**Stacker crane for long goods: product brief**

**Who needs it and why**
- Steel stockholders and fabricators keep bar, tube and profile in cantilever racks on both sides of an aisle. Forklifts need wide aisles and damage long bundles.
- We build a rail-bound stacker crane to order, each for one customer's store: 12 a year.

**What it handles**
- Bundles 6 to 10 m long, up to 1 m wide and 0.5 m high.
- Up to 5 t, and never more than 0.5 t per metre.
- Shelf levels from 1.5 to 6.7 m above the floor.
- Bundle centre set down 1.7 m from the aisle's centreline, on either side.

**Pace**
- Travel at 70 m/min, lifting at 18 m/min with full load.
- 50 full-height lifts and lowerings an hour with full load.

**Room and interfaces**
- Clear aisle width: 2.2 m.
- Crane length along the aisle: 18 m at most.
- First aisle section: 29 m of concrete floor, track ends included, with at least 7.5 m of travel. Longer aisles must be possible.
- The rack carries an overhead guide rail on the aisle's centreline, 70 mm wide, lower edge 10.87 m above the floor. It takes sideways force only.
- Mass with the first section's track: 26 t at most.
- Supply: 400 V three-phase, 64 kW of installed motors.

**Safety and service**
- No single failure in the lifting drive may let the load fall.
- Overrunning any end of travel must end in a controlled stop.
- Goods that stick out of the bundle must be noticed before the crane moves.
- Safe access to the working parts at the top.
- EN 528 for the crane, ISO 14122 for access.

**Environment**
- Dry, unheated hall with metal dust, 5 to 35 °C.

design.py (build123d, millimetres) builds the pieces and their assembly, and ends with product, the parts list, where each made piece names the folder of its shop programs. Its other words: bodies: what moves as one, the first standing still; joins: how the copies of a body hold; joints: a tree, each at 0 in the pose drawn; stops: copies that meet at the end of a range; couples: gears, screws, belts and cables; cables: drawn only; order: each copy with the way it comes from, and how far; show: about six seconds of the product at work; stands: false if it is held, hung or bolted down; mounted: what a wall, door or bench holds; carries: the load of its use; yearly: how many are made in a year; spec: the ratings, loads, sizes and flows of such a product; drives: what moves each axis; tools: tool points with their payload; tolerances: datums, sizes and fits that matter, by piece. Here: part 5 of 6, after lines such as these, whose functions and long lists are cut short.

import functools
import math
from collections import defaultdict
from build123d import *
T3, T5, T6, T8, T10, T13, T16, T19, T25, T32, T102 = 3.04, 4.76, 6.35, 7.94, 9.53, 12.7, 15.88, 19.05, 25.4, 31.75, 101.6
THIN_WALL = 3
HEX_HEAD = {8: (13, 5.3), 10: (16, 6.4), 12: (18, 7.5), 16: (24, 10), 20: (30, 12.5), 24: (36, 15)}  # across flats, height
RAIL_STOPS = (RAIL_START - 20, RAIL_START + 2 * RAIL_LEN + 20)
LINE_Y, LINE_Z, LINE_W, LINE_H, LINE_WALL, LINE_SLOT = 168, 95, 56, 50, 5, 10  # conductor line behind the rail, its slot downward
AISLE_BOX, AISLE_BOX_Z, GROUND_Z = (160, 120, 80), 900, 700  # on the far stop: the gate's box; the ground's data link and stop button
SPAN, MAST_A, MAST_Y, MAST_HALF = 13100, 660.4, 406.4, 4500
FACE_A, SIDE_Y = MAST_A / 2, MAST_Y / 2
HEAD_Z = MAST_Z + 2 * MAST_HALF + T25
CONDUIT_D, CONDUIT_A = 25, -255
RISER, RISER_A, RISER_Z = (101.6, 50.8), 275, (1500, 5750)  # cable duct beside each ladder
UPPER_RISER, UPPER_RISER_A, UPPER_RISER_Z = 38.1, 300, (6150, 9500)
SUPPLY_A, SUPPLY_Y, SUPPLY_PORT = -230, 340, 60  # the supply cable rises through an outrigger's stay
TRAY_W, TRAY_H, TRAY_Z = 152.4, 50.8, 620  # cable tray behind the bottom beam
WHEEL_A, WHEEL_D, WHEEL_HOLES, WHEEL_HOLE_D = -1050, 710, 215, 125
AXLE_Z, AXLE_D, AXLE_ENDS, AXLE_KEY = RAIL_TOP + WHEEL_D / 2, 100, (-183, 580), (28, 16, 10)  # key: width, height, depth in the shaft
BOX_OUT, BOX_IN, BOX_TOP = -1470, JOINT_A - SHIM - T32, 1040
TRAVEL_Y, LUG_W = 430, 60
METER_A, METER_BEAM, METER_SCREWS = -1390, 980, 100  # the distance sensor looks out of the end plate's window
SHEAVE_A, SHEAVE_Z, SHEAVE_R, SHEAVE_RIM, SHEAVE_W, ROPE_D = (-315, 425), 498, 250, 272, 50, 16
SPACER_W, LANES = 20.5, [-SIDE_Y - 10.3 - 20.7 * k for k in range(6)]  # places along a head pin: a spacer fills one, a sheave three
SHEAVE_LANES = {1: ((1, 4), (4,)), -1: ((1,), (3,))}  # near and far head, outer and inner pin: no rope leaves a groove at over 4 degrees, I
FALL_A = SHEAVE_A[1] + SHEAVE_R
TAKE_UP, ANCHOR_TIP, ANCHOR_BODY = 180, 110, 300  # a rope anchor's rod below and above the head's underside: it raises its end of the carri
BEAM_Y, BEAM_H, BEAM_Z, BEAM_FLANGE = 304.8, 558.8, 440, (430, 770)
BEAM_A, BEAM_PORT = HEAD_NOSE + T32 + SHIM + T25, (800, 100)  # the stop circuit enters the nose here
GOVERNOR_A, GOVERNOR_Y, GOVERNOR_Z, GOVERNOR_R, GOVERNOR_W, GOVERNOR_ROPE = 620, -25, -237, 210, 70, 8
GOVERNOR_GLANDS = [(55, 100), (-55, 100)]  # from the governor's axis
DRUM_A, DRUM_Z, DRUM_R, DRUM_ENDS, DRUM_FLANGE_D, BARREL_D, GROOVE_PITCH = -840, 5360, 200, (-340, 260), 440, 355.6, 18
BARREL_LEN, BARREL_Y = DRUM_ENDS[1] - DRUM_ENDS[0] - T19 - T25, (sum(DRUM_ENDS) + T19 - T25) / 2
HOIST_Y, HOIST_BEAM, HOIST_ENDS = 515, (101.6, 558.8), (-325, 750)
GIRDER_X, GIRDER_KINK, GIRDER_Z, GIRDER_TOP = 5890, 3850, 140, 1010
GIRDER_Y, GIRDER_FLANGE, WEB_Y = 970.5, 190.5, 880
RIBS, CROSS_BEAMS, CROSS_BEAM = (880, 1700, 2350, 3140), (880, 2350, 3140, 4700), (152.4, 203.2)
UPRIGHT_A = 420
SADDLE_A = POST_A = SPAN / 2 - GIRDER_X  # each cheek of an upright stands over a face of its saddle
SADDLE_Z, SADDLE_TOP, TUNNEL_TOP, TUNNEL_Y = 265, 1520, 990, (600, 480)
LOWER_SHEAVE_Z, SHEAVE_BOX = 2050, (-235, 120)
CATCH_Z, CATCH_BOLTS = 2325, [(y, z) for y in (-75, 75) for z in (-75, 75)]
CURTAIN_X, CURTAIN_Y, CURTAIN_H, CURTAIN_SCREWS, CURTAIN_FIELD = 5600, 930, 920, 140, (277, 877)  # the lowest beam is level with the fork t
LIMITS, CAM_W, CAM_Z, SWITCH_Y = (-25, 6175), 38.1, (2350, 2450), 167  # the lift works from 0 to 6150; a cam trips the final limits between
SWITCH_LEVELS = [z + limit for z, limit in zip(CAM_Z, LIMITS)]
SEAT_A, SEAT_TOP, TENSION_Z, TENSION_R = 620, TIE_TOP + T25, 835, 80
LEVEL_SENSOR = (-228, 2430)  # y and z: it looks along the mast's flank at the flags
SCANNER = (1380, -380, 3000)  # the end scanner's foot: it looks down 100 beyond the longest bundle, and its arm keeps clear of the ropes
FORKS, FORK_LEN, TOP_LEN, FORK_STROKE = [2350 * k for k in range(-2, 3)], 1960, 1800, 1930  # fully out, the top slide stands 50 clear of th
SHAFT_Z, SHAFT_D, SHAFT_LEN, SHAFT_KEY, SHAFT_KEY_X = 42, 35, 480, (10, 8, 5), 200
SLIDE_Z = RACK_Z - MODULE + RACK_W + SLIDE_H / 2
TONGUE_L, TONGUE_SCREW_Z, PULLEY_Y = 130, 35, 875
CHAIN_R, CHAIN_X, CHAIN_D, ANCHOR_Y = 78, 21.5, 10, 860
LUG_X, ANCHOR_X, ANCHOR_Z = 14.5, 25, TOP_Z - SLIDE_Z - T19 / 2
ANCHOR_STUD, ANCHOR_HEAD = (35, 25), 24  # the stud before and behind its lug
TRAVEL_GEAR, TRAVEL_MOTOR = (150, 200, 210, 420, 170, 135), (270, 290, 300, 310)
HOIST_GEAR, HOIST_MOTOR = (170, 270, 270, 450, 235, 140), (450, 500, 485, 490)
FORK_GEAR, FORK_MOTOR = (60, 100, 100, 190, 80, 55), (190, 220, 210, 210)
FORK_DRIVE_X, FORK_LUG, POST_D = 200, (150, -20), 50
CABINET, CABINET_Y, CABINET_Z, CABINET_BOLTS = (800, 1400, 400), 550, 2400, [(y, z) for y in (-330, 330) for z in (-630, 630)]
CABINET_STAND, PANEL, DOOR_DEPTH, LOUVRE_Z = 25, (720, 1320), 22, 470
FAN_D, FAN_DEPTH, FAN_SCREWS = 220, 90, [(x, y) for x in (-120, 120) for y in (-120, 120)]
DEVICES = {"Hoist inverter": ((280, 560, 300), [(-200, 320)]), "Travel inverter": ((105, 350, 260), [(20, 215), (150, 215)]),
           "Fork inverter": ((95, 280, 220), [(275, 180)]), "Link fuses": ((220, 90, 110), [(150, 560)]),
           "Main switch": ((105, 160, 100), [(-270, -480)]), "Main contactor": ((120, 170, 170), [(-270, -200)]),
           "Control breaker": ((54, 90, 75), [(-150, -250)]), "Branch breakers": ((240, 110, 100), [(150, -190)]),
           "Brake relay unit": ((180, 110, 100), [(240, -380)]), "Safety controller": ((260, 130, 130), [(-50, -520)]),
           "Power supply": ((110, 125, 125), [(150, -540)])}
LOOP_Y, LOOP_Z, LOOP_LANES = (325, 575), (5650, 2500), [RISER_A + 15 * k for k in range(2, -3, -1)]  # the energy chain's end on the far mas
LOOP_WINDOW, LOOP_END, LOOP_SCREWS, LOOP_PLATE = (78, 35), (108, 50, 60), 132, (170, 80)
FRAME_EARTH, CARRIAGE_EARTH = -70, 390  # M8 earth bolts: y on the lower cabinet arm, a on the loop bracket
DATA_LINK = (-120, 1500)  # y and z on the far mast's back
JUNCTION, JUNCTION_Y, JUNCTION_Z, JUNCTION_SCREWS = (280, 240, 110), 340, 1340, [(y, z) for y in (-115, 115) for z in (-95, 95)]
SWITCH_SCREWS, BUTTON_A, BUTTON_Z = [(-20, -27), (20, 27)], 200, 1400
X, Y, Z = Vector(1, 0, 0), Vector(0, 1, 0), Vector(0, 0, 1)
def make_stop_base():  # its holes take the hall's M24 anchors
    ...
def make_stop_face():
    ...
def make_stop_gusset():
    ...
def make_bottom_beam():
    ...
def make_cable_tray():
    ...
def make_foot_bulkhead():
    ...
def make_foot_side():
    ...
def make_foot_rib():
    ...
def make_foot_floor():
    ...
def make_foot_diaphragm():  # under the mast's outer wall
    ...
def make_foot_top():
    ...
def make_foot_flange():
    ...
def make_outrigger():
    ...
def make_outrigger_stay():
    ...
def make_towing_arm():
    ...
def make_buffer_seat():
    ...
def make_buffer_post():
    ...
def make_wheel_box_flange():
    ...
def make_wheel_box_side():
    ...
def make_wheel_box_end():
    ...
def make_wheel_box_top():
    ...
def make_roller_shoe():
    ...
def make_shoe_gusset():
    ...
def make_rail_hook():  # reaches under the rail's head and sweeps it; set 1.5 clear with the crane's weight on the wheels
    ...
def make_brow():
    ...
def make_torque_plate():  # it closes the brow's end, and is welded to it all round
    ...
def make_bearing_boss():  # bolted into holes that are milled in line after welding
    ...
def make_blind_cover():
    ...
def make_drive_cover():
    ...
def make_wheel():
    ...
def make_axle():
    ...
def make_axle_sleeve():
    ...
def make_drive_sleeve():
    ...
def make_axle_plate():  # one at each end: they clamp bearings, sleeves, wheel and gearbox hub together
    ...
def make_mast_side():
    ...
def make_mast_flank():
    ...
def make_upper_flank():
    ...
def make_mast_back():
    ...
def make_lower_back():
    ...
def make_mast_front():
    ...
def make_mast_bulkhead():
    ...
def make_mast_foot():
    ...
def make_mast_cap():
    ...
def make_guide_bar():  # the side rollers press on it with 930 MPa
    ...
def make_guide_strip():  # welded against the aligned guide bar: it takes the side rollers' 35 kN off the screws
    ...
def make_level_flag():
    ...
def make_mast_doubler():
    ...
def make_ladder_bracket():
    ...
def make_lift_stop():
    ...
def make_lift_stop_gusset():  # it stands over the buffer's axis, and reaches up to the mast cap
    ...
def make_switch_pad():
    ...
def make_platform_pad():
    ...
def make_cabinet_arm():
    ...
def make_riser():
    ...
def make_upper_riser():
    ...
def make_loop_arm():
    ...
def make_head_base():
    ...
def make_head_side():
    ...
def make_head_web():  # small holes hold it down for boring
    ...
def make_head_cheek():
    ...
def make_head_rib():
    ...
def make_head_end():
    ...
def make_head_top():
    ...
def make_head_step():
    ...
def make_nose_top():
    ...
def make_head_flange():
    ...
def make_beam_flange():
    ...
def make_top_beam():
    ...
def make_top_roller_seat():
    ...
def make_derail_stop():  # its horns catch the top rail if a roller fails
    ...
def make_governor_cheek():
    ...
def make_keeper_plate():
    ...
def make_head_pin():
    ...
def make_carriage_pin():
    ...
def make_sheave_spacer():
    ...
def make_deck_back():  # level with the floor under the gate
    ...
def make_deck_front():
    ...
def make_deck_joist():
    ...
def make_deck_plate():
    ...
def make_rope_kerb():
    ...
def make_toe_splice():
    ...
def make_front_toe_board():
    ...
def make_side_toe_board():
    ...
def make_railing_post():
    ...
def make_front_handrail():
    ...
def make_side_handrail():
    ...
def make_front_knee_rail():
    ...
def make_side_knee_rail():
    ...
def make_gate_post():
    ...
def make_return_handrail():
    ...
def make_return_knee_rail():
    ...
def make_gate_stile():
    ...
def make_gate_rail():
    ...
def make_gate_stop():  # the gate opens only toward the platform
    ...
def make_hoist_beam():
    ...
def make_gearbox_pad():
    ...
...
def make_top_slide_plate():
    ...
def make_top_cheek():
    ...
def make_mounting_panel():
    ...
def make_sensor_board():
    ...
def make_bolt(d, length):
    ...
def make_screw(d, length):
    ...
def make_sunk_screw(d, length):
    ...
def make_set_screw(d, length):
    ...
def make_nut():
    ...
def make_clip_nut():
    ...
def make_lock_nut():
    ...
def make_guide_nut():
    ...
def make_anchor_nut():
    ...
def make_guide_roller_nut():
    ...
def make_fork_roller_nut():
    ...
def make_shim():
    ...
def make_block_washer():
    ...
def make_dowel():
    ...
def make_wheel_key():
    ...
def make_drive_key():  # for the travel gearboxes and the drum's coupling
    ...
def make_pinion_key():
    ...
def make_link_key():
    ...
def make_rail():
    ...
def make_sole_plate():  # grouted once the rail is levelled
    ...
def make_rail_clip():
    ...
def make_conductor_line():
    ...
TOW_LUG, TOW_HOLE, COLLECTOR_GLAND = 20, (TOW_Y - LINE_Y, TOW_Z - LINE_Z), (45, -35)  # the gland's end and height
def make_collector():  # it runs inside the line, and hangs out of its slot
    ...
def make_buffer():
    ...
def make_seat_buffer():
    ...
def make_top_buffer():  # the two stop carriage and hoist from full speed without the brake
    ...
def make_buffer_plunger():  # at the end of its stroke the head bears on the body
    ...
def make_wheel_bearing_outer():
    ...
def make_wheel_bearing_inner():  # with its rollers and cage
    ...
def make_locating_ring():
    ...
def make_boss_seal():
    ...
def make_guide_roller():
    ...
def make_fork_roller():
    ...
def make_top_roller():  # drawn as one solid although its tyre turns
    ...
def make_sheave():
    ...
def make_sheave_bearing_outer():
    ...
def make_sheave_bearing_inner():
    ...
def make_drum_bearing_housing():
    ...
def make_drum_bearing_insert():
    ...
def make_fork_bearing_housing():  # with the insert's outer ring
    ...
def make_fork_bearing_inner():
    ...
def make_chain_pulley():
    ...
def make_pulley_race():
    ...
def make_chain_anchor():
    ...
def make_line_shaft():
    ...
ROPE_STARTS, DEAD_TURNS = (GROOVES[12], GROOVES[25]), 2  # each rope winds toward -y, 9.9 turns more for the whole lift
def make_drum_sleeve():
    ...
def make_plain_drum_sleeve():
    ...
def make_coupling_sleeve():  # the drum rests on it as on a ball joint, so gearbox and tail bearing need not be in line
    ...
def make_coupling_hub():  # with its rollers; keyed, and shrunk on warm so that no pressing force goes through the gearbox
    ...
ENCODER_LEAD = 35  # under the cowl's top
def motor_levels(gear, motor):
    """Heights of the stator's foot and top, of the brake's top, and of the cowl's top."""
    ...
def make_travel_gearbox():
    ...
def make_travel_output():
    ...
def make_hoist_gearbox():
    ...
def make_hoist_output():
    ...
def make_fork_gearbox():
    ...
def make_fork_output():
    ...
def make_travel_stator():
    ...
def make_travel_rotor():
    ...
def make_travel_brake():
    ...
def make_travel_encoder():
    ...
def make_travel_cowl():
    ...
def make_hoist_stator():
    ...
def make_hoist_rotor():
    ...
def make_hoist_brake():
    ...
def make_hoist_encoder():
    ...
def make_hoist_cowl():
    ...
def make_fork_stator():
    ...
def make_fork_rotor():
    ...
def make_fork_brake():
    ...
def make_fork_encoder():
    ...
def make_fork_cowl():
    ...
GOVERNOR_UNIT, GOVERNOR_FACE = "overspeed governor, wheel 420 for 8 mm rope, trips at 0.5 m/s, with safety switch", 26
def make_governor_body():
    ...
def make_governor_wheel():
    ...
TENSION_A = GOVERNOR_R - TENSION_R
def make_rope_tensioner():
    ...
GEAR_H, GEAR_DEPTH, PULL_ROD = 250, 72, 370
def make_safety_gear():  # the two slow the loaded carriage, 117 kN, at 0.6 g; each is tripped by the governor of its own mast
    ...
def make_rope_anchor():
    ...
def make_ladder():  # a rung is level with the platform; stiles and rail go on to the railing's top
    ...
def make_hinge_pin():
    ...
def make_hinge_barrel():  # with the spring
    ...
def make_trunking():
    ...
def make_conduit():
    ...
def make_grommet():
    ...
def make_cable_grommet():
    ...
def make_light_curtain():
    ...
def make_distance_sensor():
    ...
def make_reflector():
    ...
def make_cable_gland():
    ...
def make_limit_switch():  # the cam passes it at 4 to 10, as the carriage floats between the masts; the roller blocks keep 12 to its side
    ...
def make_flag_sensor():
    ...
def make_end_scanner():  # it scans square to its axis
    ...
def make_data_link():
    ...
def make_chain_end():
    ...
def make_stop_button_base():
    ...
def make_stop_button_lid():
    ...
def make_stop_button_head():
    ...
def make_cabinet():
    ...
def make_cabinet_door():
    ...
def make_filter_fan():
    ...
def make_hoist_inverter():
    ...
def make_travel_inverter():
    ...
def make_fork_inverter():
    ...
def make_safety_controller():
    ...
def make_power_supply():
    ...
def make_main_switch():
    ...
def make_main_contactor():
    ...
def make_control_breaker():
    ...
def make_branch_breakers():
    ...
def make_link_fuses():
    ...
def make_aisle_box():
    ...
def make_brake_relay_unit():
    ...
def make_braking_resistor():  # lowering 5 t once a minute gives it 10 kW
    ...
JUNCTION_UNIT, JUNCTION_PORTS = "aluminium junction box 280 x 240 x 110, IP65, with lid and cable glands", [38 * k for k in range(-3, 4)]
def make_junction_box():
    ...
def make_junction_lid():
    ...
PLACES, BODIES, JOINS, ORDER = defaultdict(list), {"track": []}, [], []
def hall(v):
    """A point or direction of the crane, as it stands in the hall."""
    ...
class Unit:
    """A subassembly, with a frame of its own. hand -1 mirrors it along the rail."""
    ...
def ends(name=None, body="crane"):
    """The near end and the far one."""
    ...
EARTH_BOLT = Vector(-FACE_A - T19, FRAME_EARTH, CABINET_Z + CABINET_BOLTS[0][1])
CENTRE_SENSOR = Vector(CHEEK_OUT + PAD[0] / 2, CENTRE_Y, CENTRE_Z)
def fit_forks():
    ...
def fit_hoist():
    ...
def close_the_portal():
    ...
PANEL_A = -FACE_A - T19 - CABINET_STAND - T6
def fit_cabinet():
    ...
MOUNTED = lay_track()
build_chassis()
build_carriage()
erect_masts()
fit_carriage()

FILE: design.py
fit_forks()
fit_hoist()
close_the_portal()
fit_cabinet()


# Supply rails
#   400 V three-phase, 160 A: conductor line, collector, 4G35, main switch with breaker. Behind the switch: the safety contactor, and the control breaker (3 A) for the power supply
#   Behind the contactor: the hoist inverter, 4G35, and the branch breakers, 4G16: 25 A for each travel inverter, 4G4; 16 A for the fork inverter, 4G2.5; 6 A for the brakes, 4G1
#   24 V, 20 A, in four fused outputs of 5 A: safety controller; contactor coil and brake relays; fan; sensors and sensor board (1.1 A; a fuse of 0.5 A there for each input)
#   Brakes, 400 V 1.5 A: one rectifier and relay each, switched by the safety controller; they close when the contactor drops
#   Earth: the fourth pole, to the main switch's terminals; from there 25 mm2 to the frame, 16 to the carriage and 6 to the door, and a core in each motor cable
# Loads and inputs
#   Hoist motor, 45 kW 84 A, peak 126 A: hoist inverter 110 A, peak 165 A, 4G25; brake: relay 1, 3G1.5; absolute encoder: hoist inverter, 8 x 0.25
#   Two travel motors, 7.5 kW 15 A, peak 24 A: an inverter of 24 A each, 4G4; brakes: relays 2 and 3, 3G1.5; encoders: their inverters, 8 x 0.25
#   Fork motor, 4 kW 8.5 A, peak 13 A: fork inverter 12.5 A, peak 19 A, 4G1.5; brake: relay 4, 3G1; absolute encoder: fork inverter; all through the energy chain
#   Braking resistor: the hoist inverter's chopper, 3G10; its thermal switch drops the contactor. The small inverters share that DC link, each through its link fuses, 2 x 6
#   Filter fan, 24 V 2.5 A: power supply, 2 x 0.75. Two distance sensors, which also limit the travel: safety controller, 8 x 0.25
#   Each rope anchor's load cell and slack switch: safety controller, 8 x 0.25. Over 110% of the rated load stops the lift upward; a slack rope stops it downward
#   Upper and lower final limit: an input each, 5 x 0.34. Either drops the contactor; the aisle box's key switch then lets the carriage creep off it, or off its buffers
#   Two pairs of light grids, level sensor, and the five forks' centre sensors in series with the two end scanners: sensor board, 4 x 0.34, and from there 12 x 0.5 through the energy chain
#   Stop circuit, two channels in one cable, from the safety controller and back: far tensioner, far stop button, far governor switch, through the top beam,
#   near governor switch, near stop button, near tensioner. Opening it drops the contactor, torque and brakes
#   Ground: orders, aisle gate and the ground's stop button come through the aisle box and a pair of data links; 0.1 s without them also drops the contactor
CABLES = []
NEAR, FAR = ends()
POWER, SIGNAL, EARTH, WIRE_ROPE = "black rubber", "grey plastic", "#8fae2a plastic", "steel"


def cable(d, finish, through):
    CABLES.append({"d": d, "finish": finish, "through": [[body, hall(point), hall(way)] for body, point, way in through]})


def wrap(body, centre, radius, u, v, start, end):
    """Points round a wheel, from one angle to another, measured from u toward v."""
    steps, turn = math.ceil(abs(end - start) / 45), math.copysign(1, end - start)
    angles = [math.radians(start + (end - start) * k / steps) for k in range(steps + 1)]
    return [(body, centre + (u * math.cos(t) + v * math.sin(t)) * radius, (v * math.cos(t) - u * math.sin(t)) * turn) for t in angles]

def run(body, d, corners):
    """Straight stretches, joined by bends of 3.5 diameters."""
    ways = [(q - p).normalized() for p, q in zip(corners, corners[1:])]
    through = [(body, corners[0], ways[0])]
    for corner, before, after in zip(corners[1:], ways, ways[1:]):
        back = 3.5 * d * math.tan(math.radians(before.get_angle(after)) / 2)
        through += [(body, corner - before * back, before), (body, corner + after * back, after)]
    return through + [(body, corners[-1], ways[-1])]


def wire(d, finish, *stretches, body="crane"):
    cable(d, finish, run(body, d, [corner for stretch in stretches for corner in stretch]))


def on(end, *points):
    return [end.at(point) for point in points]


def reeve():
    level, dip = HEAD_Z + SHEAVE_Z, math.degrees(math.asin(2 * SHEAVE_R / (SPAN - 2 * SHEAVE_A[0])))  # the far rope comes in under the far head's outer sheave, so no rope is bent both ways there

    def over(end, pin, y, start, stop):
        return wrap("crane", end.at((SHEAVE_A[pin], y, level)), SHEAVE_R, end.way(X), Z, start, stop)

    for end, first in zip((NEAR, FAR), ROPE_STARTS):
        centre, coil, through = NEAR.at((DRUM_A, BARREL_Y + first, DRUM_Z)), DRUM_R + 0.3, []
        for _ in range(DEAD_TURNS):
            through += wrap("drum", centre, coil, X, Z, -45, 180)
            centre -= Y * GROOVE_PITCH
            through += wrap("drum", centre, coil, X, Z, 225, 270)
        lane, last = (LANES[lanes[-1]] for lanes in SHEAVE_LANES[end.hand])
        through += wrap("drum", centre, coil, X, Z, 270, 315)[1:] + wrap("crane", centre, coil, X, Z, 315, 360)[1:]
        through += over(NEAR, 0, lane, 180, 90) if end is NEAR else over(NEAR, 0, lane, 180, 90 - dip) + over(FAR, 0, lane, 270 + dip, 90)
        through += over(end, 1, last, 90, 0) + wrap("carriage", end.at((FALL_A, 0, LOWER_SHEAVE_Z)), SHEAVE_R, Y, Z, 180, 360)
        cable(ROPE_D, WIRE_ROPE, through + [("crane", end.at((FALL_A, SHEAVE_R, HEAD_Z - TAKE_UP - ANCHOR_BODY)), Z)])

        a, catch = end.way(X), end.at((GOVERNOR_A - GOVERNOR_R, GOVERNOR_Y, CATCH_Z))
        through = [("carriage", catch + Z * PULL_ROD / 2, Z)] + wrap("crane", end.at((GOVERNOR_A, GOVERNOR_Y, HEAD_Z + GOVERNOR_Z)), GOVERNOR_R, a, Z, 180, 0)
        for s, start in ((1, 0), (-1, -90)):
            through += wrap("crane", end.at((SEAT_A + s * TENSION_A, GOVERNOR_Y, TENSION_Z)), TENSION_R, a, Z, start, start - 90)
        cable(GOVERNOR_ROPE, WIRE_ROPE, through + [("carriage", catch - Z * PULL_ROD / 2, Z)])

    for number, x in enumerate(FORKS, 1):  # two leaf chains double each fork's stroke
        for s in (-1, 1):
            anchor = Vector(x + s * ANCHOR_X, s * (ANCHOR_STUD[0] + ANCHOR_HEAD - ANCHOR_Y), GIRDER_TOP + SLIDE_Z)
            pulley = Vector(x + s * CHAIN_X, s * PULLEY_Y, anchor.Z)
            cable(CHAIN_D, "blackened steel", [("carriage", anchor - Z * ANCHOR_Z, s * Y), *wrap(f"middle slide {number}", pulley, CHAIN_R, s * Y, Z, -90, 90),
                                               (f"top slide {number}", anchor + Z * ANCHOR_Z, -s * Y)])


def terminal(name, across, out, side=-1, number=0):
    """A place on a unit's lower (side -1) or upper face, in the cabinet: across from its middle, out from the panel."""
    size, places = DEVICES[name]
    y, z = places[number]
    return Vector(PANEL_A - out, CABINET_Y + y + across, CABINET_Z + z + side * size[1] / 2)


def at_level(point, z):
    return Vector(point.X, point.Y, z)


def wire_cabinet():
    def link(d, finish, start, level, end):
        """level: where it crosses over. If the two ends lie nearly in line it slants there instead."""
        z, offset = CABINET_Z + level, (at_level(end, 0) - at_level(start, 0)).length
        slant = math.copysign(2.5 * d, end.Z - start.Z) * (offset < 7 * d)
        wire(d, finish, on(FAR, start, *([at_level(start, z - slant), at_level(end, z + slant)] if offset else []), end))

    inlet, gland = terminal("Main switch", -25, 50), Vector(SUPPLY_A, LINE_Y + COLLECTOR_GLAND[0], LINE_Z + COLLECTOR_GLAND[1])
    wire(30, POWER, on(FAR, gland, (SUPPLY_A, SUPPLY_Y, gland.Z), (SUPPLY_A, SUPPLY_Y, 900), (inlet.X, SUPPLY_Y, 1150), at_level(inlet, 1450), inlet))
    link(26, POWER, terminal("Main switch", -25, 50, 1), 0, terminal("Main contactor", -25, 50))
    link(26, POWER, terminal("Main contactor", -35, 80, 1), 0, terminal("Hoist inverter", -105, 80))
    link(18, POWER, terminal("Main contactor", 25, 45, 1), -50, terminal("Branch breakers", -100, 45, 1))
    small = [("Travel inverter", 0), ("Travel inverter", 1), ("Fork inverter", 0)]
    for (name, number), across_panel in zip(small, (-60, -25, 100)):
        link(12, POWER, terminal("Branch breakers", across_panel, 45, 1), -10, terminal(name, -25, 45, -1, number))
    link(8, POWER, terminal("Branch breakers", 60, 30), 0, terminal("Brake relay unit", -30, 30, 1))
    link(8, POWER, terminal("Main switch", 35, 40, 1), -350, terminal("Control breaker", -12, 40))
    link(8, POWER, terminal("Control breaker", 12, 40), -400, terminal("Power supply", -35, 40, 1))
    link(6, SIGNAL, terminal("Power supply", -35, 40), -640, terminal("Safety controller", 110, 40))
    link(6, SIGNAL, terminal("Power supply", -5, 70), -650, Vector(PANEL_A - 340, CABINET_Y, CABINET_Z - LOUVRE_Z - FAN_D / 2))
    link(6, SIGNAL, terminal("Safety controller", -60, 20, 1), -370, terminal("Main contactor", 45, 20))
    link(6, SIGNAL, terminal("Safety controller", 110, 60, 1), -290, terminal("Brake relay unit", -70, 60, 1))
    for k, (name, number) in enumerate([("Hoist inverter", 0), *small]):  # bus and safe torque off
        link(6, SIGNAL, terminal("Safety controller", 20 * k - 20, 20, 1), 5 - 10 * k, terminal(name, 35, 20, -1, number))
    link(14, POWER, terminal("Hoist inverter", 25, 160, 1), 665, terminal("Link fuses", -80, 50, 1))
    for k, (name, number) in enumerate(small):
        link(10, POWER, terminal("Link fuses", 70 * k - 70, 50), 450, terminal(name, 0, 140, 1, number))
    frame, door, head = terminal("Main switch", 5, 60), terminal("Main switch", 45, 60), EARTH_BOLT - X * HEX_HEAD[8][1]
    wire(10, EARTH, on(FAR, frame, at_level(frame, head.Z - 150), (frame.X, head.Y, head.Z - 150), (frame.X, head.Y, head.Z), head))
    wire(6, EARTH, on(FAR, door, door - Z * 60, (2 - FACE_A - T19 - CABINET[2] - DOOR_DEPTH, door.Y, door.Z - 60)))
    port = Vector(-FACE_A - T19 - CABINET[2] / 2, CABINET_Y, CABINET_Z + CABINET[1] / 2)
    link(12, POWER, terminal("Hoist inverter", 100, 170, 1), 650, port + X * 7)
    link(6, SIGNAL, terminal("Safety controller", 4, 80, 1), 640, port - X * 7)

    start, radio = terminal("Safety controller", 70, 70), Vector(-FACE_A - T8 - 19, DATA_LINK[0], DATA_LINK[1] + 35)
    wire(6, SIGNAL, on(FAR, start, at_level(start, 1590), at_level(radio, 1590), radio))
    stop, behind, above = Unit(None, "track", (RAIL_STOPS[1], 0, 0), -1), -T25 - T8 - 13.5, GROUND_Z + 80
    wire(6, SIGNAL, on(stop, (T8 + 19, 0, GROUND_Z + 35), (T8 + 19, 0, above), (T8 + 19, 140, above), (behind, 140, above), (behind, 140, AISLE_BOX_Z), (behind, AISLE_BOX[0] / 2, AISLE_BOX_Z)), body="track")
    wire(8, SIGNAL, on(stop, (behind, 0, GROUND_Z + 20), (behind, 0, AISLE_BOX_Z - AISLE_BOX[1] / 2)), body="track")


def motor_leads(name):
    """Where the motor's, the brake's and the encoder's cable begin in the cabinet."""
    number = ("hoist", "near", "far", "fork").index(name)
    unit = {"hoist": ("Hoist inverter", 100, 190), "fork": ("Fork inverter", 0, 140)}.get(name, ("Travel inverter", 0, 165))
    copy = int(name == "far")
    return [terminal(*unit, -1, copy), terminal("Brake relay unit", 15 + 18 * number, 55), terminal(unit[0], unit[1] + 28, unit[2], -1, copy)]


def motor_ends(gear, motor):
    """Where they end on a gearmotor, in its own frame: two on the terminal box, one on the encoder."""
    foot, *_, top = motor_levels(gear, motor)
    box = [Vector(0.72 * motor[0], s * 0.1 * motor[0], foot + 25 + 0.25 * motor[0]) for s in (-1, 1)]
    return box + [Vector(29, 0, top - ENCODER_LEAD)]


def tray_lanes():
    """Gives each cable its place in the tray: side by side, and in a second layer when the floor is full."""
    y, z = SIDE_Y + 14, TRAY_Z + THIN_WALL + 0.5

    def lane(d):
        nonlocal y, z
        if y + d > SIDE_Y + TRAY_W - 6:
            y, z = SIDE_Y + 60, z + 15
        y += d + 4
        return y - 4 - d / 2, z + d / 2
    return lane


lane, WALL_Y = tray_lanes(), SIDE_Y + 12  # signal cables lie along the back of a riser


def past_foot(y, z):
    """From above an outrigger, round the foot's rib, into the tray."""
    return [(-200, y + 190, 900), (130, y + 90, z), (330, y, z)]


def to_tray(start, y, z):
    return on(FAR, start, at_level(start, 1100), *past_foot(y, z))


def to_riser(end, d, start, a, y):
    """From the cabinet to the foot of a mast's riser."""
    if end is FAR:
        low = 1000 + a - LOOP_LANES[-1] + 40 * (y == WALL_Y)
        return on(FAR, start, at_level(start, low), (-FACE_A - 20, y, low), (a, y, low))
    across_tray, z = lane(d)
    return to_tray(start, across_tray, z) + on(NEAR, (600, across_tray, z), (a, 335, 880), (a, 335, 1020), (a, y, 1280))


def wire_crane():
    motor = [tip + Vector(DRUM_A, HOIST_Y, DRUM_Z) for tip in motor_ends(HOIST_GEAR, HOIST_MOTOR)]
    for k, (d, finish, start, tip, a) in enumerate(zip((28, 10, 8), (POWER, POWER, SIGNAL), motor_leads("hoist"), motor, (252, 276, 290))):
        y, level = SIDE_Y + 18, motor[0].Z + 25 * k
        rise = [(-410, tip.Y, level), (-410, tip.Y, tip.Z)] if k == 2 else [(-410, tip.Y, level)]
        wire(d, finish, to_riser(NEAR, d, start, a, y), on(NEAR, (a, y, level), (-410, y, level), *rise, tip if k == 2 else at_level(tip, level)))
    for end, name in ((NEAR, "near"), (FAR, "far")):
        motor = [tip + Vector(WHEEL_A, TRAVEL_Y, AXLE_Z) for tip in motor_ends(TRAVEL_GEAR, TRAVEL_MOTOR)]
        meter = Vector(METER_A, 0, BOX_TOP + 80)
        starts = motor_leads(name) + [terminal("Safety controller", -90 + 20 * (end is FAR), 70)]
        for k, (d, finish, start, tip) in enumerate(zip((14, 10, 8, 8), (POWER, POWER, SIGNAL, SIGNAL), starts, motor + [meter])):
            riser, low = -780 + 15 * k, 1250 + 40 * k
            if end is NEAR:
                y, z = lane(d)
                way, low = to_tray(start, y, z) + on(NEAR, *past_foot(y, z)[::-1]), 900
            else:
                way = on(FAR, start, at_level(start, low))
            side = max(tip.Y, 330)
            wire(d, finish, way, on(end, (riser, side, low), (riser, side, tip.Z), *([(riser, tip.Y, tip.Z)] if side > tip.Y else []), tip, *([at_level(tip, BOX_TOP)] if tip is meter else [])))

    # Rope anchors and final limits
    a, cell, face, (lower, upper) = UPPER_RISER_A + 7, HEAD_Z - TAKE_UP - 35, FACE_A + T8 + 10, SWITCH_LEVELS
    for end, across_panel in ((FAR, -110), (NEAR, -50)):
        wire(8, SIGNAL, to_riser(end, 8, terminal("Safety controller", across_panel, 70), a, WALL_Y), on(end, (a, WALL_Y, cell), (450, SHEAVE_R, cell), (FALL_A - 38, SHEAVE_R, cell)))
    beside, turn = (FACE_A, SIDE_Y + 4), UPPER_RISER_Z[1] + 40
    wire(6, SIGNAL, to_riser(NEAR, 6, terminal("Safety controller", 10, 70), *beside), on(NEAR, (*beside, lower - 180), (face, beside[1], lower - 120), (face, SWITCH_Y, lower - 70), (face, SWITCH_Y, lower - 35)))
    inside = (a, SIDE_Y + 30)
    wire(6, SIGNAL, to_riser(NEAR, 6, terminal("Safety controller", 50, 70), *inside),
         on(NEAR, (*inside, turn), (face, beside[1], turn), (face, beside[1], upper + 120), (face, SWITCH_Y, upper + 70), (face, SWITCH_Y, upper + 35)))

    # The stop circuit
    d, entry, plate_y, switch_y, outside = 8, SIDE_Y + T8 + 13.5, GOVERNOR_Y + 24, GOVERNOR_Y + GOVERNOR_FACE, GOVERNOR_Y + 130
    (to_beam, to_mast), switch_z = (GOVERNOR_A + a for a, _ in GOVERNOR_GLANDS), HEAD_Z + GOVERNOR_Z + GOVERNOR_GLANDS[0][1]
    for end, across_panel in ((FAR, -30), (NEAR, -10)):
        y, z = lane(d)
        wire(d, SIGNAL, to_tray(terminal("Safety controller", across_panel, 70), y, z), on(end, (730, y, z), (730, y, 850), (730, plate_y, 850)))
        wire(d, SIGNAL, on(end, (700, plate_y, 850), (700, 365, 850), (BUTTON_A, 365, 850), (BUTTON_A, 365, 1050), (BUTTON_A, entry, 1200), (BUTTON_A, entry, BUTTON_Z - 20)))
    a, button, governor = UPPER_RISER_A - 7, [(BUTTON_A, entry, BUTTON_Z + 20), (BUTTON_A, entry, BUTTON_Z + 55)], [(to_mast, outside, switch_z), (to_mast, switch_y, switch_z)]
    wire(d, SIGNAL, on(FAR, *button, (RISER_A - 35, WALL_Y, RISER_Z[0] - 10), (RISER_A - 35, WALL_Y, RISER_Z[0] + 100), (a, WALL_Y, RISER_Z[0] + 400), (a, WALL_Y, switch_z), (400, WALL_Y, switch_z), *governor))
    port_a, port_z, level = BEAM_PORT[0], HEAD_Z + BEAM_PORT[1], HEAD_Z + BEAM_Z
    into_beam = [(to_beam, switch_y, switch_z), (to_beam, outside, switch_z), (port_a, outside + 60, switch_z), (port_a, 320, switch_z), (port_a, 320, port_z), (port_a, 0, port_z),
                 (port_a, 0, level), (BEAM_A + 80, 0, level), (BEAM_A + 500, 0, level - BEAM_H / 2 + T8 + d)]
    wire(d, SIGNAL, on(FAR, *into_beam), on(NEAR, *into_beam[::-1]))
    flank, under_head, back, level = -SIDE_Y - 1 - CONDUIT_D / 2, HEAD_Z - 70, -FACE_A - 14, BUTTON_Z + 70
    wire(d, SIGNAL, on(NEAR, *governor[::-1], (430, outside, under_head), (430, flank, under_head), (CONDUIT_A, flank, under_head - 40), (CONDUIT_A, flank, level), (back, flank, level),
                       (back, entry, level), (BUTTON_A, entry, level), button[0]))


BOARD_TERMINALS = [24 * k for k in range(-3, 4)]  # along the board's lower edge


def wire_carriage():
    wall, under = SADDLE_A + T8, WEB_TOP - CROSS_BEAM[1] - 12

    def into_box(k, level):
        gland, clamp = JUNCTION_Y + JUNCTION_PORTS[k], JUNCTION_Y + BOARD_TERMINALS[k]
        return on(FAR, (wall + 45, gland, level), (wall + 45, gland, JUNCTION_Z - 105), (wall + 18, clamp, JUNCTION_Z - 58), (wall + 18, clamp, JUNCTION_Z - 40))

    # The energy chain hangs between its two end brackets; its side bands are drawn as round cables
    (fixed, moving), (high, low) = LOOP_Y, (z - T10 / 2 - LOOP_END[2] for z in LOOP_Z)
    for s in (-1, 1):
        a = RISER_A + s * (LOOP_END[0] + LOOP_WINDOW[0]) / 4
        cable(14, "black plastic", [("crane", FAR.at((a, fixed, high)), -Z), ("carriage", FAR.at((a, moving, low)), Z)])
    drive = Vector(FORKS[0] - FORK_DRIVE_X, 0, GIRDER_TOP + SHAFT_Z)
    tips = [drive + Vector(-tip.Y, tip.Z, -tip.X) for tip in motor_ends(FORK_GEAR, FORK_MOTOR)]
    starts = [terminal("Main switch", 25, 60), terminal("Safety controller", 30, 70), *motor_leads("fork")]
    for k, (d, finish, start, a) in enumerate(zip((8, 10, 12, 8, 8), (EARTH, SIGNAL, POWER, POWER, SIGNAL), starts, LOOP_LANES)):
        y, turn, aside, level, drop = SIDE_Y + 35, LOOP_Z[1] + 60, moving + 90, SADDLE_TOP + 100 - 15 * k, wall + 30 + 15 * k
        mast = to_riser(FAR, d, start, a, y) + on(FAR, (a, y, RISER_Z[1] + 60), (a, fixed, RISER_Z[1] + 60), (a, fixed, high))
        saddle = on(FAR, (a, moving, low), (a, moving, turn))
        if finish == EARTH:
            saddle += on(FAR, (CARRIAGE_EARTH, moving, turn), (CARRIAGE_EARTH, moving, LOOP_Z[1] + T10 / 2 + HEX_HEAD[8][1]))
        else:
            saddle += on(FAR, (a, aside, turn), (a, aside, level), (drop, aside, level))
            if k > 1:
                tip, side = tips[k - 2], WEB_Y - 85 + 15 * k
                saddle += on(FAR, (drop, aside, under), (wall + 400, side, under)) + [Vector(tip.X, side, under), at_level(tip, under), tip]
            else:
                saddle += on(FAR, (drop, aside, 1130)) + into_box(-1, 1130)
        cable(d, finish, run("crane", d, mast) + run("carriage", d, saddle))
    for k, (end, s) in enumerate(((FAR, -1), (NEAR, -1), (NEAR, 1), (FAR, 1))):
        post, side = end.at((SPAN / 2 - CURTAIN_X, s * (CURTAIN_Y - 25), GIRDER_TOP + 60)), s * (WEB_Y - (120 if end is NEAR else 80))
        level = post.Z - 20 * (end is NEAR)
        way = on(FAR, (wall + 45, side, level))
        if end is NEAR:
            way += [at_level(way[0], under), Vector(post.X, side, under)]
        wire(6, SIGNAL, into_box(k, level)[::-1], way, [Vector(post.X, side, post.Z), post], body="carriage")

    def from_eye(x, s):
        """Down from one end of a fork's centre sensor, and over to the girder."""
        eye = CENTRE_SENSOR + Vector(x, s * 35, GIRDER_TOP + 19)
        return [eye, eye + s * Y * 35, at_level(eye + s * Y * 35, under), Vector(eye.X + s * 200, -720, under)]

    for x, other in zip(FORKS, FORKS[1:]):
        wire(6, SIGNAL, from_eye(x, 1), from_eye(other, -1)[::-1], body="carriage")
    a, (y, z) = UPRIGHT_A - T8 - 19, LEVEL_SENSOR
    level_lead = on(NEAR, (a, y, z - 35), (a, y, SADDLE_TOP + 25), (wall + 10, y, SADDLE_TOP + 25), (wall + 10, y, 1100), (wall + 10, -700, 1100), (wall + 10, -700, under))
    wire(6, SIGNAL, level_lead, on(FAR, (wall + 45, -700, under), (wall + 45, -700, GIRDER_TOP + 20)), into_box(4, GIRDER_TOP + 20), body="carriage")

    def from_scanner(end, aside, level):
        """From an end scanner back along its arm, and down the upright."""
        a, y, z = SCANNER
        return on(end, (a + 19, y + aside, z - 35), (a + 19, y + aside, z - 60), (wall + 10, y + aside, z - 60), (wall + 10, y + aside, level))

    for end, eye in ((NEAR, from_eye(FORKS[0], -1)), (FAR, from_eye(FORKS[-1], 1))):
        wire(6, SIGNAL, from_scanner(end, -7, 1130), on(end, (wall + 10, -720, 1130), (wall + 10, -720, under)), eye[::-1], body="carriage")
    wire(6, SIGNAL, from_scanner(FAR, 7, GIRDER_TOP), into_box(5, GIRDER_TOP), body="carriage")


reeve()
wire_cabinet()
wire_crane()
wire_carriage()

if __name__ == "__main__":
    assembly = Compound(children=[
        *[place * make_stop_base() for place in PLACES["Stop base"]],  # Stop base
        *[place * make_stop_face() for place in PLACES["Stop face"]],  # Stop face
        *[place * make_stop_gusset() for place in PLACES["Stop gusset"]],  # Stop gusset
        *[place * make_bottom_beam() for place in PLACES["Bottom beam"]],  # Bottom beam
        *[place * make_cable_tray() for place in PLACES["Cable tray"]],  # Cable tray
        *[place * make_foot_bulkhead() for place in PLACES["Foot bulkhead"]],  # Foot bulkhead
        *[place * make_foot_side() for place in PLACES["Foot side"]],  # Foot side
        *[place * make_foot_rib() for place in PLACES["Foot rib"]],  # Foot rib
        *[place * make_foot_floor() for place in PLACES["Foot floor"]],  # Foot floor
        *[place * make_foot_diaphragm() for place in PLACES["Foot diaphragm"]],  # Foot diaphragm
        *[place * make_foot_top() for place in PLACES["Foot top"]],  # Foot top
        *[place * make_foot_flange() for place in PLACES["Foot flange"]],  # Foot flange
        *[place * make_outrigger() for place in PLACES["Outrigger"]],  # Outrigger
        *[place * make_outrigger_stay() for place in PLACES["Outrigger stay"]],  # Outrigger stay
        *[place * make_towing_arm() for place in PLACES["Towing arm"]],  # Towing arm
        *[place * make_buffer_seat() for place in PLACES["Buffer seat"]],  # Buffer seat
        *[place * make_buffer_post() for place in PLACES["Buffer post"]],  # Buffer post
        *[place * make_wheel_box_flange() for place in PLACES["Wheel box flange"]],  # Wheel box flange
        *[place * make_wheel_box_side() for place in PLACES["Wheel box side"]],  # Wheel box side
        *[place * make_wheel_box_end() for place in PLACES["Wheel box end"]],  # Wheel box end
        *[place * make_wheel_box_top() for place in PLACES["Wheel box top"]],  # Wheel box top
        *[place * make_roller_shoe() for place in PLACES["Roller shoe"]],  # Roller shoe
        *[place * make_shoe_gusset() for place in PLACES["Shoe gusset"]],  # Shoe gusset
        *[place * make_rail_hook() for place in PLACES["Rail hook"]],  # Rail hook
        *[place * make_brow() for place in PLACES["Brow"]],  # Brow
        *[place * make_torque_plate() for place in PLACES["Torque plate"]],  # Torque plate
        *[place * make_bearing_boss() for place in PLACES["Bearing boss"]],  # Bearing boss
        *[place * make_blind_cover() for place in PLACES["Blind cover"]],  # Blind cover
        *[place * make_drive_cover() for place in PLACES["Drive cover"]],  # Drive cover
        *[place * make_wheel() for place in PLACES["Wheel"]],  # Wheel
        *[place * make_axle() for place in PLACES["Axle"]],  # Axle
        *[place * make_axle_sleeve() for place in PLACES["Axle sleeve"]],  # Axle sleeve
        *[place * make_drive_sleeve() for place in PLACES["Drive sleeve"]],  # Drive sleeve
        *[place * make_axle_plate() for place in PLACES["Axle plate"]],  # Axle plate
        *[place * make_mast_side() for place in PLACES["Mast side"]],  # Mast side
        *[place * make_mast_flank() for place in PLACES["Mast flank"]],  # Mast flank
        *[place * make_upper_flank() for place in PLACES["Upper flank"]],  # Upper flank
        *[place * make_mast_back() for place in PLACES["Mast back"]],  # Mast back
        *[place * make_lower_back() for place in PLACES["Lower back"]],  # Lower back
        *[place * make_mast_front() for place in PLACES["Mast front"]],  # Mast front
        *[place * make_mast_bulkhead() for place in PLACES["Mast bulkhead"]],  # Mast bulkhead
        *[place * make_mast_foot() for place in PLACES["Mast foot"]],  # Mast foot
        *[place * make_mast_cap() for place in PLACES["Mast cap"]],  # Mast cap
        *[place * make_guide_bar() for place in PLACES["Guide bar"]],  # Guide bar
        *[place * make_guide_strip() for place in PLACES["Guide strip"]],  # Guide strip
        *[place * make_level_flag() for place in PLACES["Level flag"]],  # Level flag
        *[place * make_mast_doubler() for place in PLACES["Mast doubler"]],  # Mast doubler
        *[place * make_ladder_bracket() for place in PLACES["Ladder bracket"]],  # Ladder bracket
        *[place * make_lift_stop() for place in PLACES["Lift stop"]],  # Lift stop
        *[place * make_lift_stop_gusset() for place in PLACES["Lift stop gusset"]],  # Lift stop gusset
        *[place * make_switch_pad() for place in PLACES["Switch pad"]],  # Switch pad
        *[place * make_platform_pad() for place in PLACES["Platform pad"]],  # Platform pad
        *[place * make_cabinet_arm() for place in PLACES["Cabinet arm"]],  # Cabinet arm
        *[place * make_riser() for place in PLACES["Riser"]],  # Riser
        *[place * make_upper_riser() for place in PLACES["Upper riser"]],  # Upper riser
        *[place * make_loop_arm() for place in PLACES["Loop arm"]],  # Loop arm
        *[place * make_head_base() for place in PLACES["Head base"]],  # Head base
        *[place * make_head_side() for place in PLACES["Head side"]],  # Head side
        *[place * make_head_web() for place in PLACES["Head web"]],  # Head web
        *[place * make_head_cheek() for place in PLACES["Head cheek"]],  # Head cheek
        *[place * make_head_rib() for place in PLACES["Head rib"]],  # Head rib
        *[place * make_head_end() for place in PLACES["Head end"]],  # Head end
        *[place * make_head_top() for place in PLACES["Head top"]],  # Head top
        *[place * make_head_step() for place in PLACES["Head step"]],  # Head step
        *[place * make_nose_top() for place in PLACES["Nose top"]],  # Nose top
        *[place * make_head_flange() for place in PLACES["Head flange"]],  # Head flange
        *[place * make_beam_flange() for place in PLACES["Beam flange"]],  # Beam flange
        *[place * make_top_beam() for place in PLACES["Top beam"]],  # Top beam
        *[place * make_top_roller_seat() for place in PLACES["Top roller seat"]],  # Top roller seat
        *[place * make_derail_stop() for place in PLACES["Derail stop"]],  # Derail stop
        *[place * make_governor_cheek() for place in PLACES["Governor cheek"]],  # Governor cheek
        *[place * make_keeper_plate() for place in PLACES["Keeper plate"]],  # Keeper plate
        *[place * make_head_pin() for place in PLACES["Head pin"]],  # Head pin
        *[place * make_carriage_pin() for place in PLACES["Carriage pin"]],  # Carriage pin
        *[place * make_sheave_spacer() for place in PLACES["Sheave spacer"]],  # Sheave spacer
        *[place * make_deck_back() for place in PLACES["Deck back"]],  # Deck back
        *[place * make_deck_front() for place in PLACES["Deck front"]],  # Deck front
        *[place * make_deck_joist() for place in PLACES["Deck joist"]],  # Deck joist
        *[place * make_deck_plate() for place in PLACES["Deck plate"]],  # Deck plate
        *[place * make_rope_kerb() for place in PLACES["Rope kerb"]],  # Rope kerb
        *[place * make_toe_splice() for place in PLACES["Toe splice"]],  # Toe splice
        *[place * make_front_toe_board() for place in PLACES["Front toe board"]],  # Front toe board
        *[place * make_side_toe_board() for place in PLACES["Side toe board"]],  # Side toe board
        *[place * make_railing_post() for place in PLACES["Railing post"]],  # Railing post
        *[place * make_front_handrail() for place in PLACES["Front handrail"]],  # Front handrail
        *[place * make_side_handrail() for place in PLACES["Side handrail"]],  # Side handrail
        *[place * make_front_knee_rail() for place in PLACES["Front knee rail"]],  # Front knee rail
        *[place * make_side_knee_rail() for place in PLACES["Side knee rail"]],  # Side knee rail
        *[place * make_gate_post() for place in PLACES["Gate post"]],  # Gate post
        *[place * make_return_handrail() for place in PLACES["Return handrail"]],  # Return handrail
        *[place * make_return_knee_rail() for place in PLACES["Return knee rail"]],  # Return knee rail
        *[place * make_gate_stile() for place in PLACES["Gate stile"]],  # Gate stile
        *[place * make_gate_rail() for place in PLACES["Gate rail"]],  # Gate rail
        *[place * make_gate_stop() for place in PLACES["Gate stop"]],  # Gate stop
        *[place * make_hoist_beam() for place in PLACES["Hoist beam"]],  # Hoist beam
        *[place * make_gearbox_pad() for place in PLACES["Gearbox pad"]],  # Gearbox pad
        *[place * make_hoist_beam_end() for place in PLACES["Hoist beam end"]],  # Hoist beam end
        *[place * make_drum_plate() for place in PLACES["Drum plate"]],  # Drum plate
        *[place * make_drum_barrel() for place in PLACES["Drum barrel"]],  # Drum barrel
        *[place * make_drum_drive_flange() for place in PLACES["Drum drive flange"]],  # Drum drive flange
        *[place * make_drum_tail_flange() for place in PLACES["Drum tail flange"]],  # Drum tail flange
        *[place * make_drum_inner_disc() for place in PLACES["Drum inner disc"]],  # Drum inner disc
        *[place * make_drum_stub() for place in PLACES["Drum stub"]],  # Drum stub
        *[place * make_cradle_rail() for place in PLACES["Cradle rail"]],  # Cradle rail
        *[place * make_cradle_arm() for place in PLACES["Cradle arm"]],  # Cradle arm
        *[place * make_cradle_post() for place in PLACES["Cradle post"]],  # Cradle post
        *[place * make_cradle_side_rail() for place in PLACES["Cradle side rail"]],  # Cradle side rail
        *[place * make_cradle_hanger() for place in PLACES["Cradle hanger"]],  # Cradle hanger
        *[place * make_drip_tray() for place in PLACES["Drip tray"]],  # Drip tray
        *[place * make_middle_web() for place in PLACES["Middle web"]],  # Middle web
        *[place * make_quarter_web() for place in PLACES["Quarter web"]],  # Quarter web
        *[place * make_end_web() for place in PLACES["End web"]],  # End web
        *[place * make_top_flange() for place in PLACES["Top flange"]],  # Top flange
        *[place * make_bottom_flange() for place in PLACES["Bottom flange"]],  # Bottom flange
        *[place * make_raked_flange() for place in PLACES["Raked flange"]],  # Raked flange
        *[place * make_girder_rib() for place in PLACES["Girder rib"]],  # Girder rib
        *[place * make_end_rib() for place in PLACES["End rib"]],  # End rib
        *[place * make_cross_beam() for place in PLACES["Cross beam"]],  # Cross beam
        *[place * make_saddle_face() for place in PLACES["Saddle face"]],  # Saddle face
        *[place * make_saddle_side() for place in PLACES["Saddle side"]],  # Saddle side
        *[place * make_saddle_top() for place in PLACES["Saddle top"]],  # Saddle top
        *[place * make_tunnel_roof() for place in PLACES["Tunnel roof"]],  # Tunnel roof
        *[place * make_tunnel_liner() for place in PLACES["Tunnel liner"]],  # Tunnel liner
        *[place * make_leg_floor() for place in PLACES["Leg floor"]],  # Leg floor
        *[place * make_upright_cheek() for place in PLACES["Upright cheek"]],  # Upright cheek
        *[place * make_post_strip() for place in PLACES["Post strip"]],  # Post strip
        *[place * make_window_strip() for place in PLACES["Window strip"]],  # Window strip
        *[place * make_outer_brace_strip() for place in PLACES["Outer brace strip"]],  # Outer brace strip
        *[place * make_inner_brace_strip() for place in PLACES["Inner brace strip"]],  # Inner brace strip
        *[place * make_yoke() for place in PLACES["Yoke"]],  # Yoke
        *[place * make_upright_cap() for place in PLACES["Upright cap"]],  # Upright cap
        *[place * make_block_seat() for place in PLACES["Block seat"]],  # Block seat
        *[place * make_block_stop() for place in PLACES["Block stop"]],  # Block stop
        *[place * make_catch_plate() for place in PLACES["Catch plate"]],  # Catch plate
        *[place * make_rear_sheave_plate() for place in PLACES["Rear sheave plate"]],  # Rear sheave plate
        *[place * make_front_sheave_plate() for place in PLACES["Front sheave plate"]],  # Front sheave plate
        *[place * make_sheave_packer() for place in PLACES["Sheave packer"]],  # Sheave packer
        *[place * make_roller_block() for place in PLACES["Roller block"]],  # Roller block
        *[place * make_loop_bracket() for place in PLACES["Loop bracket"]],  # Loop bracket
        *[place * make_limit_cam() for place in PLACES["Limit cam"]],  # Limit cam
        *[place * make_junction_pad() for place in PLACES["Junction pad"]],  # Junction pad
        *[place * make_torque_post() for place in PLACES["Torque post"]],  # Torque post
        *[place * make_scanner_arm() for place in PLACES["Scanner arm"]],  # Scanner arm

        *[place * make_fork_seat() for place in PLACES["Fork seat"]],  # Fork seat
        *[place * make_base_cheek() for place in PLACES["Base cheek"]],  # Base cheek
        *[place * make_side_guide() for place in PLACES["Side guide"]],  # Side guide
        *[place * make_base_tie() for place in PLACES["Base tie"]],  # Base tie
        *[place * make_chain_lug() for place in PLACES["Chain lug"]],  # Chain lug
        *[place * make_centre_flag() for place in PLACES["Centre flag"]],  # Centre flag
        *[place * make_slide_stop() for place in PLACES["Slide stop"]],  # Slide stop
        *[place * make_middle_slide() for place in PLACES["Middle slide"]],  # Middle slide
        *[place * make_fork_rack() for place in PLACES["Fork rack"]],  # Fork rack
        *[place * make_fork_pinion() for place in PLACES["Fork pinion"]],  # Fork pinion
        *[place * make_fork_shaft() for place in PLACES["Fork shaft"]],  # Fork shaft
        *[place * make_pulley_tongue() for place in PLACES["Pulley tongue"]],  # Pulley tongue
        *[place * make_top_slide_plate() for place in PLACES["Top slide plate"]],  # Top slide plate
        *[place * make_top_cheek() for place in PLACES["Top cheek"]],  # Top cheek
        *[place * make_mounting_panel() for place in PLACES["Mounting panel"]],  # Mounting panel
        *[place * make_sensor_board() for place in PLACES["Sensor board"]],  # Sensor board
        *[place * make_nut() for place in PLACES["Nut"]],  # Nut
        *[place * make_clip_nut() for place in PLACES["Clip nut"]],  # Clip nut
        *[place * make_lock_nut() for place in PLACES["Lock nut"]],  # Lock nut
        *[place * make_guide_nut() for place in PLACES["Guide nut"]],  # Guide nut
        *[place * make_anchor_nut() for place in PLACES["Anchor nut"]],  # Anchor nut
        *[place * make_guide_roller_nut() for place in PLACES["Guide roller nut"]],  # Guide roller nut
        *[place * make_fork_roller_nut() for place in PLACES["Fork roller nut"]],  # Fork roller nut
        *[place * make_shim() for place in PLACES["Shim"]],  # Shim
        *[place * make_block_washer() for place in PLACES["Block washer"]],  # Block washer
        *[place * make_dowel() for place in PLACES["Dowel"]],  # Dowel
        *[place * make_wheel_key() for place in PLACES["Wheel key"]],  # Wheel key
        *[place * make_drive_key() for place in PLACES["Drive key"]],  # Drive key
        *[place * make_pinion_key() for place in PLACES["Pinion key"]],  # Pinion key
        *[place * make_link_key() for place in PLACES["Link key"]],  # Link key
        *[place * make_rail() for place in PLACES["Rail"]],  # Rail
        *[place * make_sole_plate() for place in PLACES["Sole plate"]],  # Sole plate
        *[place * make_rail_clip() for place in PLACES["Rail clip"]],  # Rail clip
        *[place * make_conductor_line() for place in PLACES["Conductor line"]],  # Conductor line
        *[place * make_collector() for place in PLACES["Collector"]],  # Collector
        *[place * make_buffer() for place in PLACES["Buffer"]],  # Buffer
        *[place * make_seat_buffer() for place in PLACES["Seat buffer"]],  # Seat buffer
        *[place * make_top_buffer() for place in PLACES["Top buffer"]],  # Top buffer
        *[place * make_buffer_plunger() for place in PLACES["Buffer plunger"]],  # Buffer plunger
        *[place * make_wheel_bearing_outer() for place in PLACES["Wheel bearing outer"]],  # Wheel bearing outer
        *[place * make_wheel_bearing_inner() for place in PLACES["Wheel bearing inner"]],  # Wheel bearing inner
        *[place * make_locating_ring() for place in PLACES["Locating ring"]],  # Locating ring
        *[place * make_boss_seal() for place in PLACES["Boss seal"]],  # Boss seal
        *[place * make_guide_roller() for place in PLACES["Guide roller"]],  # Guide roller
        *[place * make_fork_roller() for place in PLACES["Fork roller"]],  # Fork roller
        *[place * make_top_roller() for place in PLACES["Top roller"]],  # Top roller
        *[place * make_sheave() for place in PLACES["Sheave"]],  # Sheave
        *[place * make_sheave_bearing_outer() for place in PLACES["Sheave bearing outer"]],  # Sheave bearing outer
        *[place * make_sheave_bearing_inner() for place in PLACES["Sheave bearing inner"]],  # Sheave bearing inner
        *[place * make_drum_bearing_housing() for place in PLACES["Drum bearing housing"]],  # Drum bearing housing
        *[place * make_drum_bearing_insert() for place in PLACES["Drum bearing insert"]],  # Drum bearing insert
        *[place * make_fork_bearing_housing() for place in PLACES["Fork bearing housing"]],  # Fork bearing housing
        *[place * make_fork_bearing_inner() for place in PLACES["Fork bearing inner"]],  # Fork bearing inner
        *[place * make_chain_pulley() for place in PLACES["Chain pulley"]],  # Chain pulley
        *[place * make_pulley_race() for place in PLACES["Pulley race"]],  # Pulley race
        *[place * make_chain_anchor() for place in PLACES["Chain anchor"]],  # Chain anchor
        *[place * make_line_shaft() for place in PLACES["Line shaft"]],  # Line shaft
        *[place * make_drum_sleeve() for place in PLACES["Drum sleeve"]],  # Drum sleeve
        *[place * make_plain_drum_sleeve() for place in PLACES["Plain drum sleeve"]],  # Plain drum sleeve
        *[place * make_coupling_sleeve() for place in PLACES["Coupling sleeve"]],  # Coupling sleeve
        *[place * make_coupling_hub() for place in PLACES["Coupling hub"]],  # Coupling hub
        *[place * make_travel_gearbox() for place in PLACES["Travel gearbox"]],  # Travel gearbox
        *[place * make_travel_output() for place in PLACES["Travel output"]],  # Travel output
        *[place * make_hoist_gearbox() for place in PLACES["Hoist gearbox"]],  # Hoist gearbox
        *[place * make_hoist_output() for place in PLACES["Hoist output"]],  # Hoist output
        *[place * make_fork_gearbox() for place in PLACES["Fork gearbox"]],  # Fork gearbox
        *[place * make_fork_output() for place in PLACES["Fork output"]],  # Fork output
        *[place * make_travel_stator() for place in PLACES["Travel stator"]],  # Travel stator
        *[place * make_travel_rotor() for place in PLACES["Travel rotor"]],  # Travel rotor
        *[place * make_travel_brake() for place in PLACES["Travel brake"]],  # Travel brake
        *[place * make_travel_encoder() for place in PLACES["Travel encoder"]],  # Travel encoder
        *[place * make_travel_cowl() for place in PLACES["Travel cowl"]],  # Travel cowl
        *[place * make_hoist_stator() for place in PLACES["Hoist stator"]],  # Hoist stator
        *[place * make_hoist_rotor() for place in PLACES["Hoist rotor"]],  # Hoist rotor
        *[place * make_hoist_brake() for place in PLACES["Hoist brake"]],  # Hoist brake
        *[place * make_hoist_encoder() for place in PLACES["Hoist encoder"]],  # Hoist encoder
        *[place * make_hoist_cowl() for place in PLACES["Hoist cowl"]],  # Hoist cowl
        *[place * make_fork_stator() for place in PLACES["Fork stator"]],  # Fork stator
        *[place * make_fork_rotor() for place in PLACES["Fork rotor"]],  # Fork rotor
        *[place * make_fork_brake() for place in PLACES["Fork brake"]],  # Fork brake
        *[place * make_fork_encoder() for place in PLACES["Fork encoder"]],  # Fork encoder
        *[place * make_fork_cowl() for place in PLACES["Fork cowl"]],  # Fork cowl
        *[place * make_governor_body() for place in PLACES["Governor body"]],  # Governor body
        *[place * make_governor_wheel() for place in PLACES["Governor wheel"]],  # Governor wheel
        *[place * make_rope_tensioner() for place in PLACES["Rope tensioner"]],  # Rope tensioner
        *[place * make_safety_gear() for place in PLACES["Safety gear"]],  # Safety gear
        *[place * make_rope_anchor() for place in PLACES["Rope anchor"]],  # Rope anchor
        *[place * make_ladder() for place in PLACES["Ladder"]],  # Ladder
        *[place * make_hinge_pin() for place in PLACES["Hinge pin"]],  # Hinge pin
        *[place * make_hinge_barrel() for place in PLACES["Hinge barrel"]],  # Hinge barrel
        *[place * make_trunking() for place in PLACES["Trunking"]],  # Trunking
        *[place * make_conduit() for place in PLACES["Conduit"]],  # Conduit
        *[place * make_grommet() for place in PLACES["Grommet"]],  # Grommet
        *[place * make_cable_grommet() for place in PLACES["Cable grommet"]],  # Cable grommet
        *[place * make_light_curtain() for place in PLACES["Light curtain"]],  # Light curtain
        *[place * make_distance_sensor() for place in PLACES["Distance sensor"]],  # Distance sensor
        *[place * make_reflector() for place in PLACES["Reflector"]],  # Reflector
        *[place * make_cable_gland() for place in PLACES["Cable gland"]],  # Cable gland
        *[place * make_limit_switch() for place in PLACES["Limit switch"]],  # Limit switch
        *[place * make_flag_sensor() for place in PLACES["Flag sensor"]],  # Flag sensor
        *[place * make_end_scanner() for place in PLACES["End scanner"]],  # End scanner
        *[place * make_data_link() for place in PLACES["Data link"]],  # Data link
        *[place * make_chain_end() for place in PLACES["Chain end"]],  # Chain end
        *[place * make_stop_button_base() for place in PLACES["Stop button base"]],  # Stop button base
        *[place * make_stop_button_lid() for place in PLACES["Stop button lid"]],  # Stop button lid
        *[place * make_stop_button_head() for place in PLACES["Stop button head"]],  # Stop button head
        *[place * make_cabinet() for place in PLACES["Cabinet"]],  # Cabinet
        *[place * make_cabinet_door() for place in PLACES["Cabinet door"]],  # Cabinet door
        *[place * make_filter_fan() for place in PLACES["Filter fan"]],  # Filter fan
        *[place * make_hoist_inverter() for place in PLACES["Hoist inverter"]],  # Hoist inverter
        *[place * make_travel_inverter() for place in PLACES["Travel inverter"]],  # Travel inverter
        *[place * make_fork_inverter() for place in PLACES["Fork inverter"]],  # Fork inverter
        *[place * make_safety_controller() for place in PLACES["Safety controller"]],  # Safety controller
        *[place * make_power_supply() for place in PLACES["Power supply"]],  # Power supply
        *[place * make_main_switch() for place in PLACES["Main switch"]],  # Main switch
        *[place * make_main_contactor() for place in PLACES["Main contactor"]],  # Main contactor
        *[place * make_control_breaker() for place in PLACES["Control breaker"]],  # Control breaker
        *[place * make_branch_breakers() for place in PLACES["Branch breakers"]],  # Branch breakers
        *[place * make_link_fuses() for place in PLACES["Link fuses"]],  # Link fuses
        *[place * make_aisle_box() for place in PLACES["Aisle box"]],  # Aisle box
        *[place * make_brake_relay_unit() for place in PLACES["Brake relay unit"]],  # Brake relay unit
        *[place * make_braking_resistor() for place in PLACES["Braking resistor"]],  # Braking resistor
        *[place * make_junction_box() for place in PLACES["Junction box"]],  # Junction box
        *[place * make_junction_lid() for place in PLACES["Junction lid"]],  # Junction lid
        *[place * make_screw(4, 10) for place in PLACES["Screw M4x10"]],  # Screw M4x10
        *[place * make_bolt(8, 16) for place in PLACES["Bolt M8x16, thread lock"]],  # Bolt M8x16, thread lock
        *[place * make_sunk_screw(12, 60) for place in PLACES["Sunk screw M12x60, thread lock"]],  # Sunk screw M12x60, thread lock
        *[place * make_bolt(20, 55) for place in PLACES["Bolt M20x55, thread lock"]],  # Bolt M20x55, thread lock
        *[place * make_bolt(10, 30) for place in PLACES["Bolt M10x30"]],  # Bolt M10x30
        *[place * make_bolt(24, 90) for place in PLACES["Bolt M24x90"]],  # Bolt M24x90
        *[place * make_bolt(24, 65) for place in PLACES["Bolt M24x65"]],  # Bolt M24x65
        *[place * make_bolt(12, 25) for place in PLACES["Bolt M12x25, thread lock"]],  # Bolt M12x25, thread lock
        *[place * make_bolt(12, 40) for place in PLACES["Bolt M12x40"]],  # Bolt M12x40
        *[place * make_bolt(10, 25) for place in PLACES["Bolt M10x25, nylon patch"]],  # Bolt M10x25, nylon patch
        *[place * make_sunk_screw(12, 80) for place in PLACES["Sunk screw M12x80"]],  # Sunk screw M12x80
        *[place * make_bolt(10, 25) for place in PLACES["Bolt M10x25, thread lock"]],  # Bolt M10x25, thread lock
        *[place * make_bolt(8, 12) for place in PLACES["Bolt M8x12, thread lock"]],  # Bolt M8x12, thread lock
        *[place * make_bolt(24, 100) for place in PLACES["Bolt M24x100"]],  # Bolt M24x100
        *[place * make_screw(6, 12) for place in PLACES["Screw M6x12, nylon patch"]],  # Screw M6x12, nylon patch
        *[place * make_bolt(16, 55) for place in PLACES["Bolt M16x55"]],  # Bolt M16x55
        *[place * make_screw(16, 130) for place in PLACES["Screw M16x130"]],  # Screw M16x130
        *[place * make_set_screw(16, 30) for place in PLACES["Set screw M16x30, thread lock"]],  # Set screw M16x30, thread lock
        *[place * make_bolt(16, 30) for place in PLACES["Bolt M16x30, thread lock"]],  # Bolt M16x30, thread lock
        *[place * make_bolt(12, 80) for place in PLACES["Bolt M12x80, thread lock"]],  # Bolt M12x80, thread lock
        *[place * make_screw(6, 12) for place in PLACES["Screw M6x12, thread lock"]],  # Screw M6x12, thread lock
        *[place * make_screw(3, 8) for place in PLACES["Screw M3x8"]],  # Screw M3x8
        *[place * make_sunk_screw(6, 25) for place in PLACES["Sunk screw M6x25, thread lock"]],  # Sunk screw M6x25, thread lock
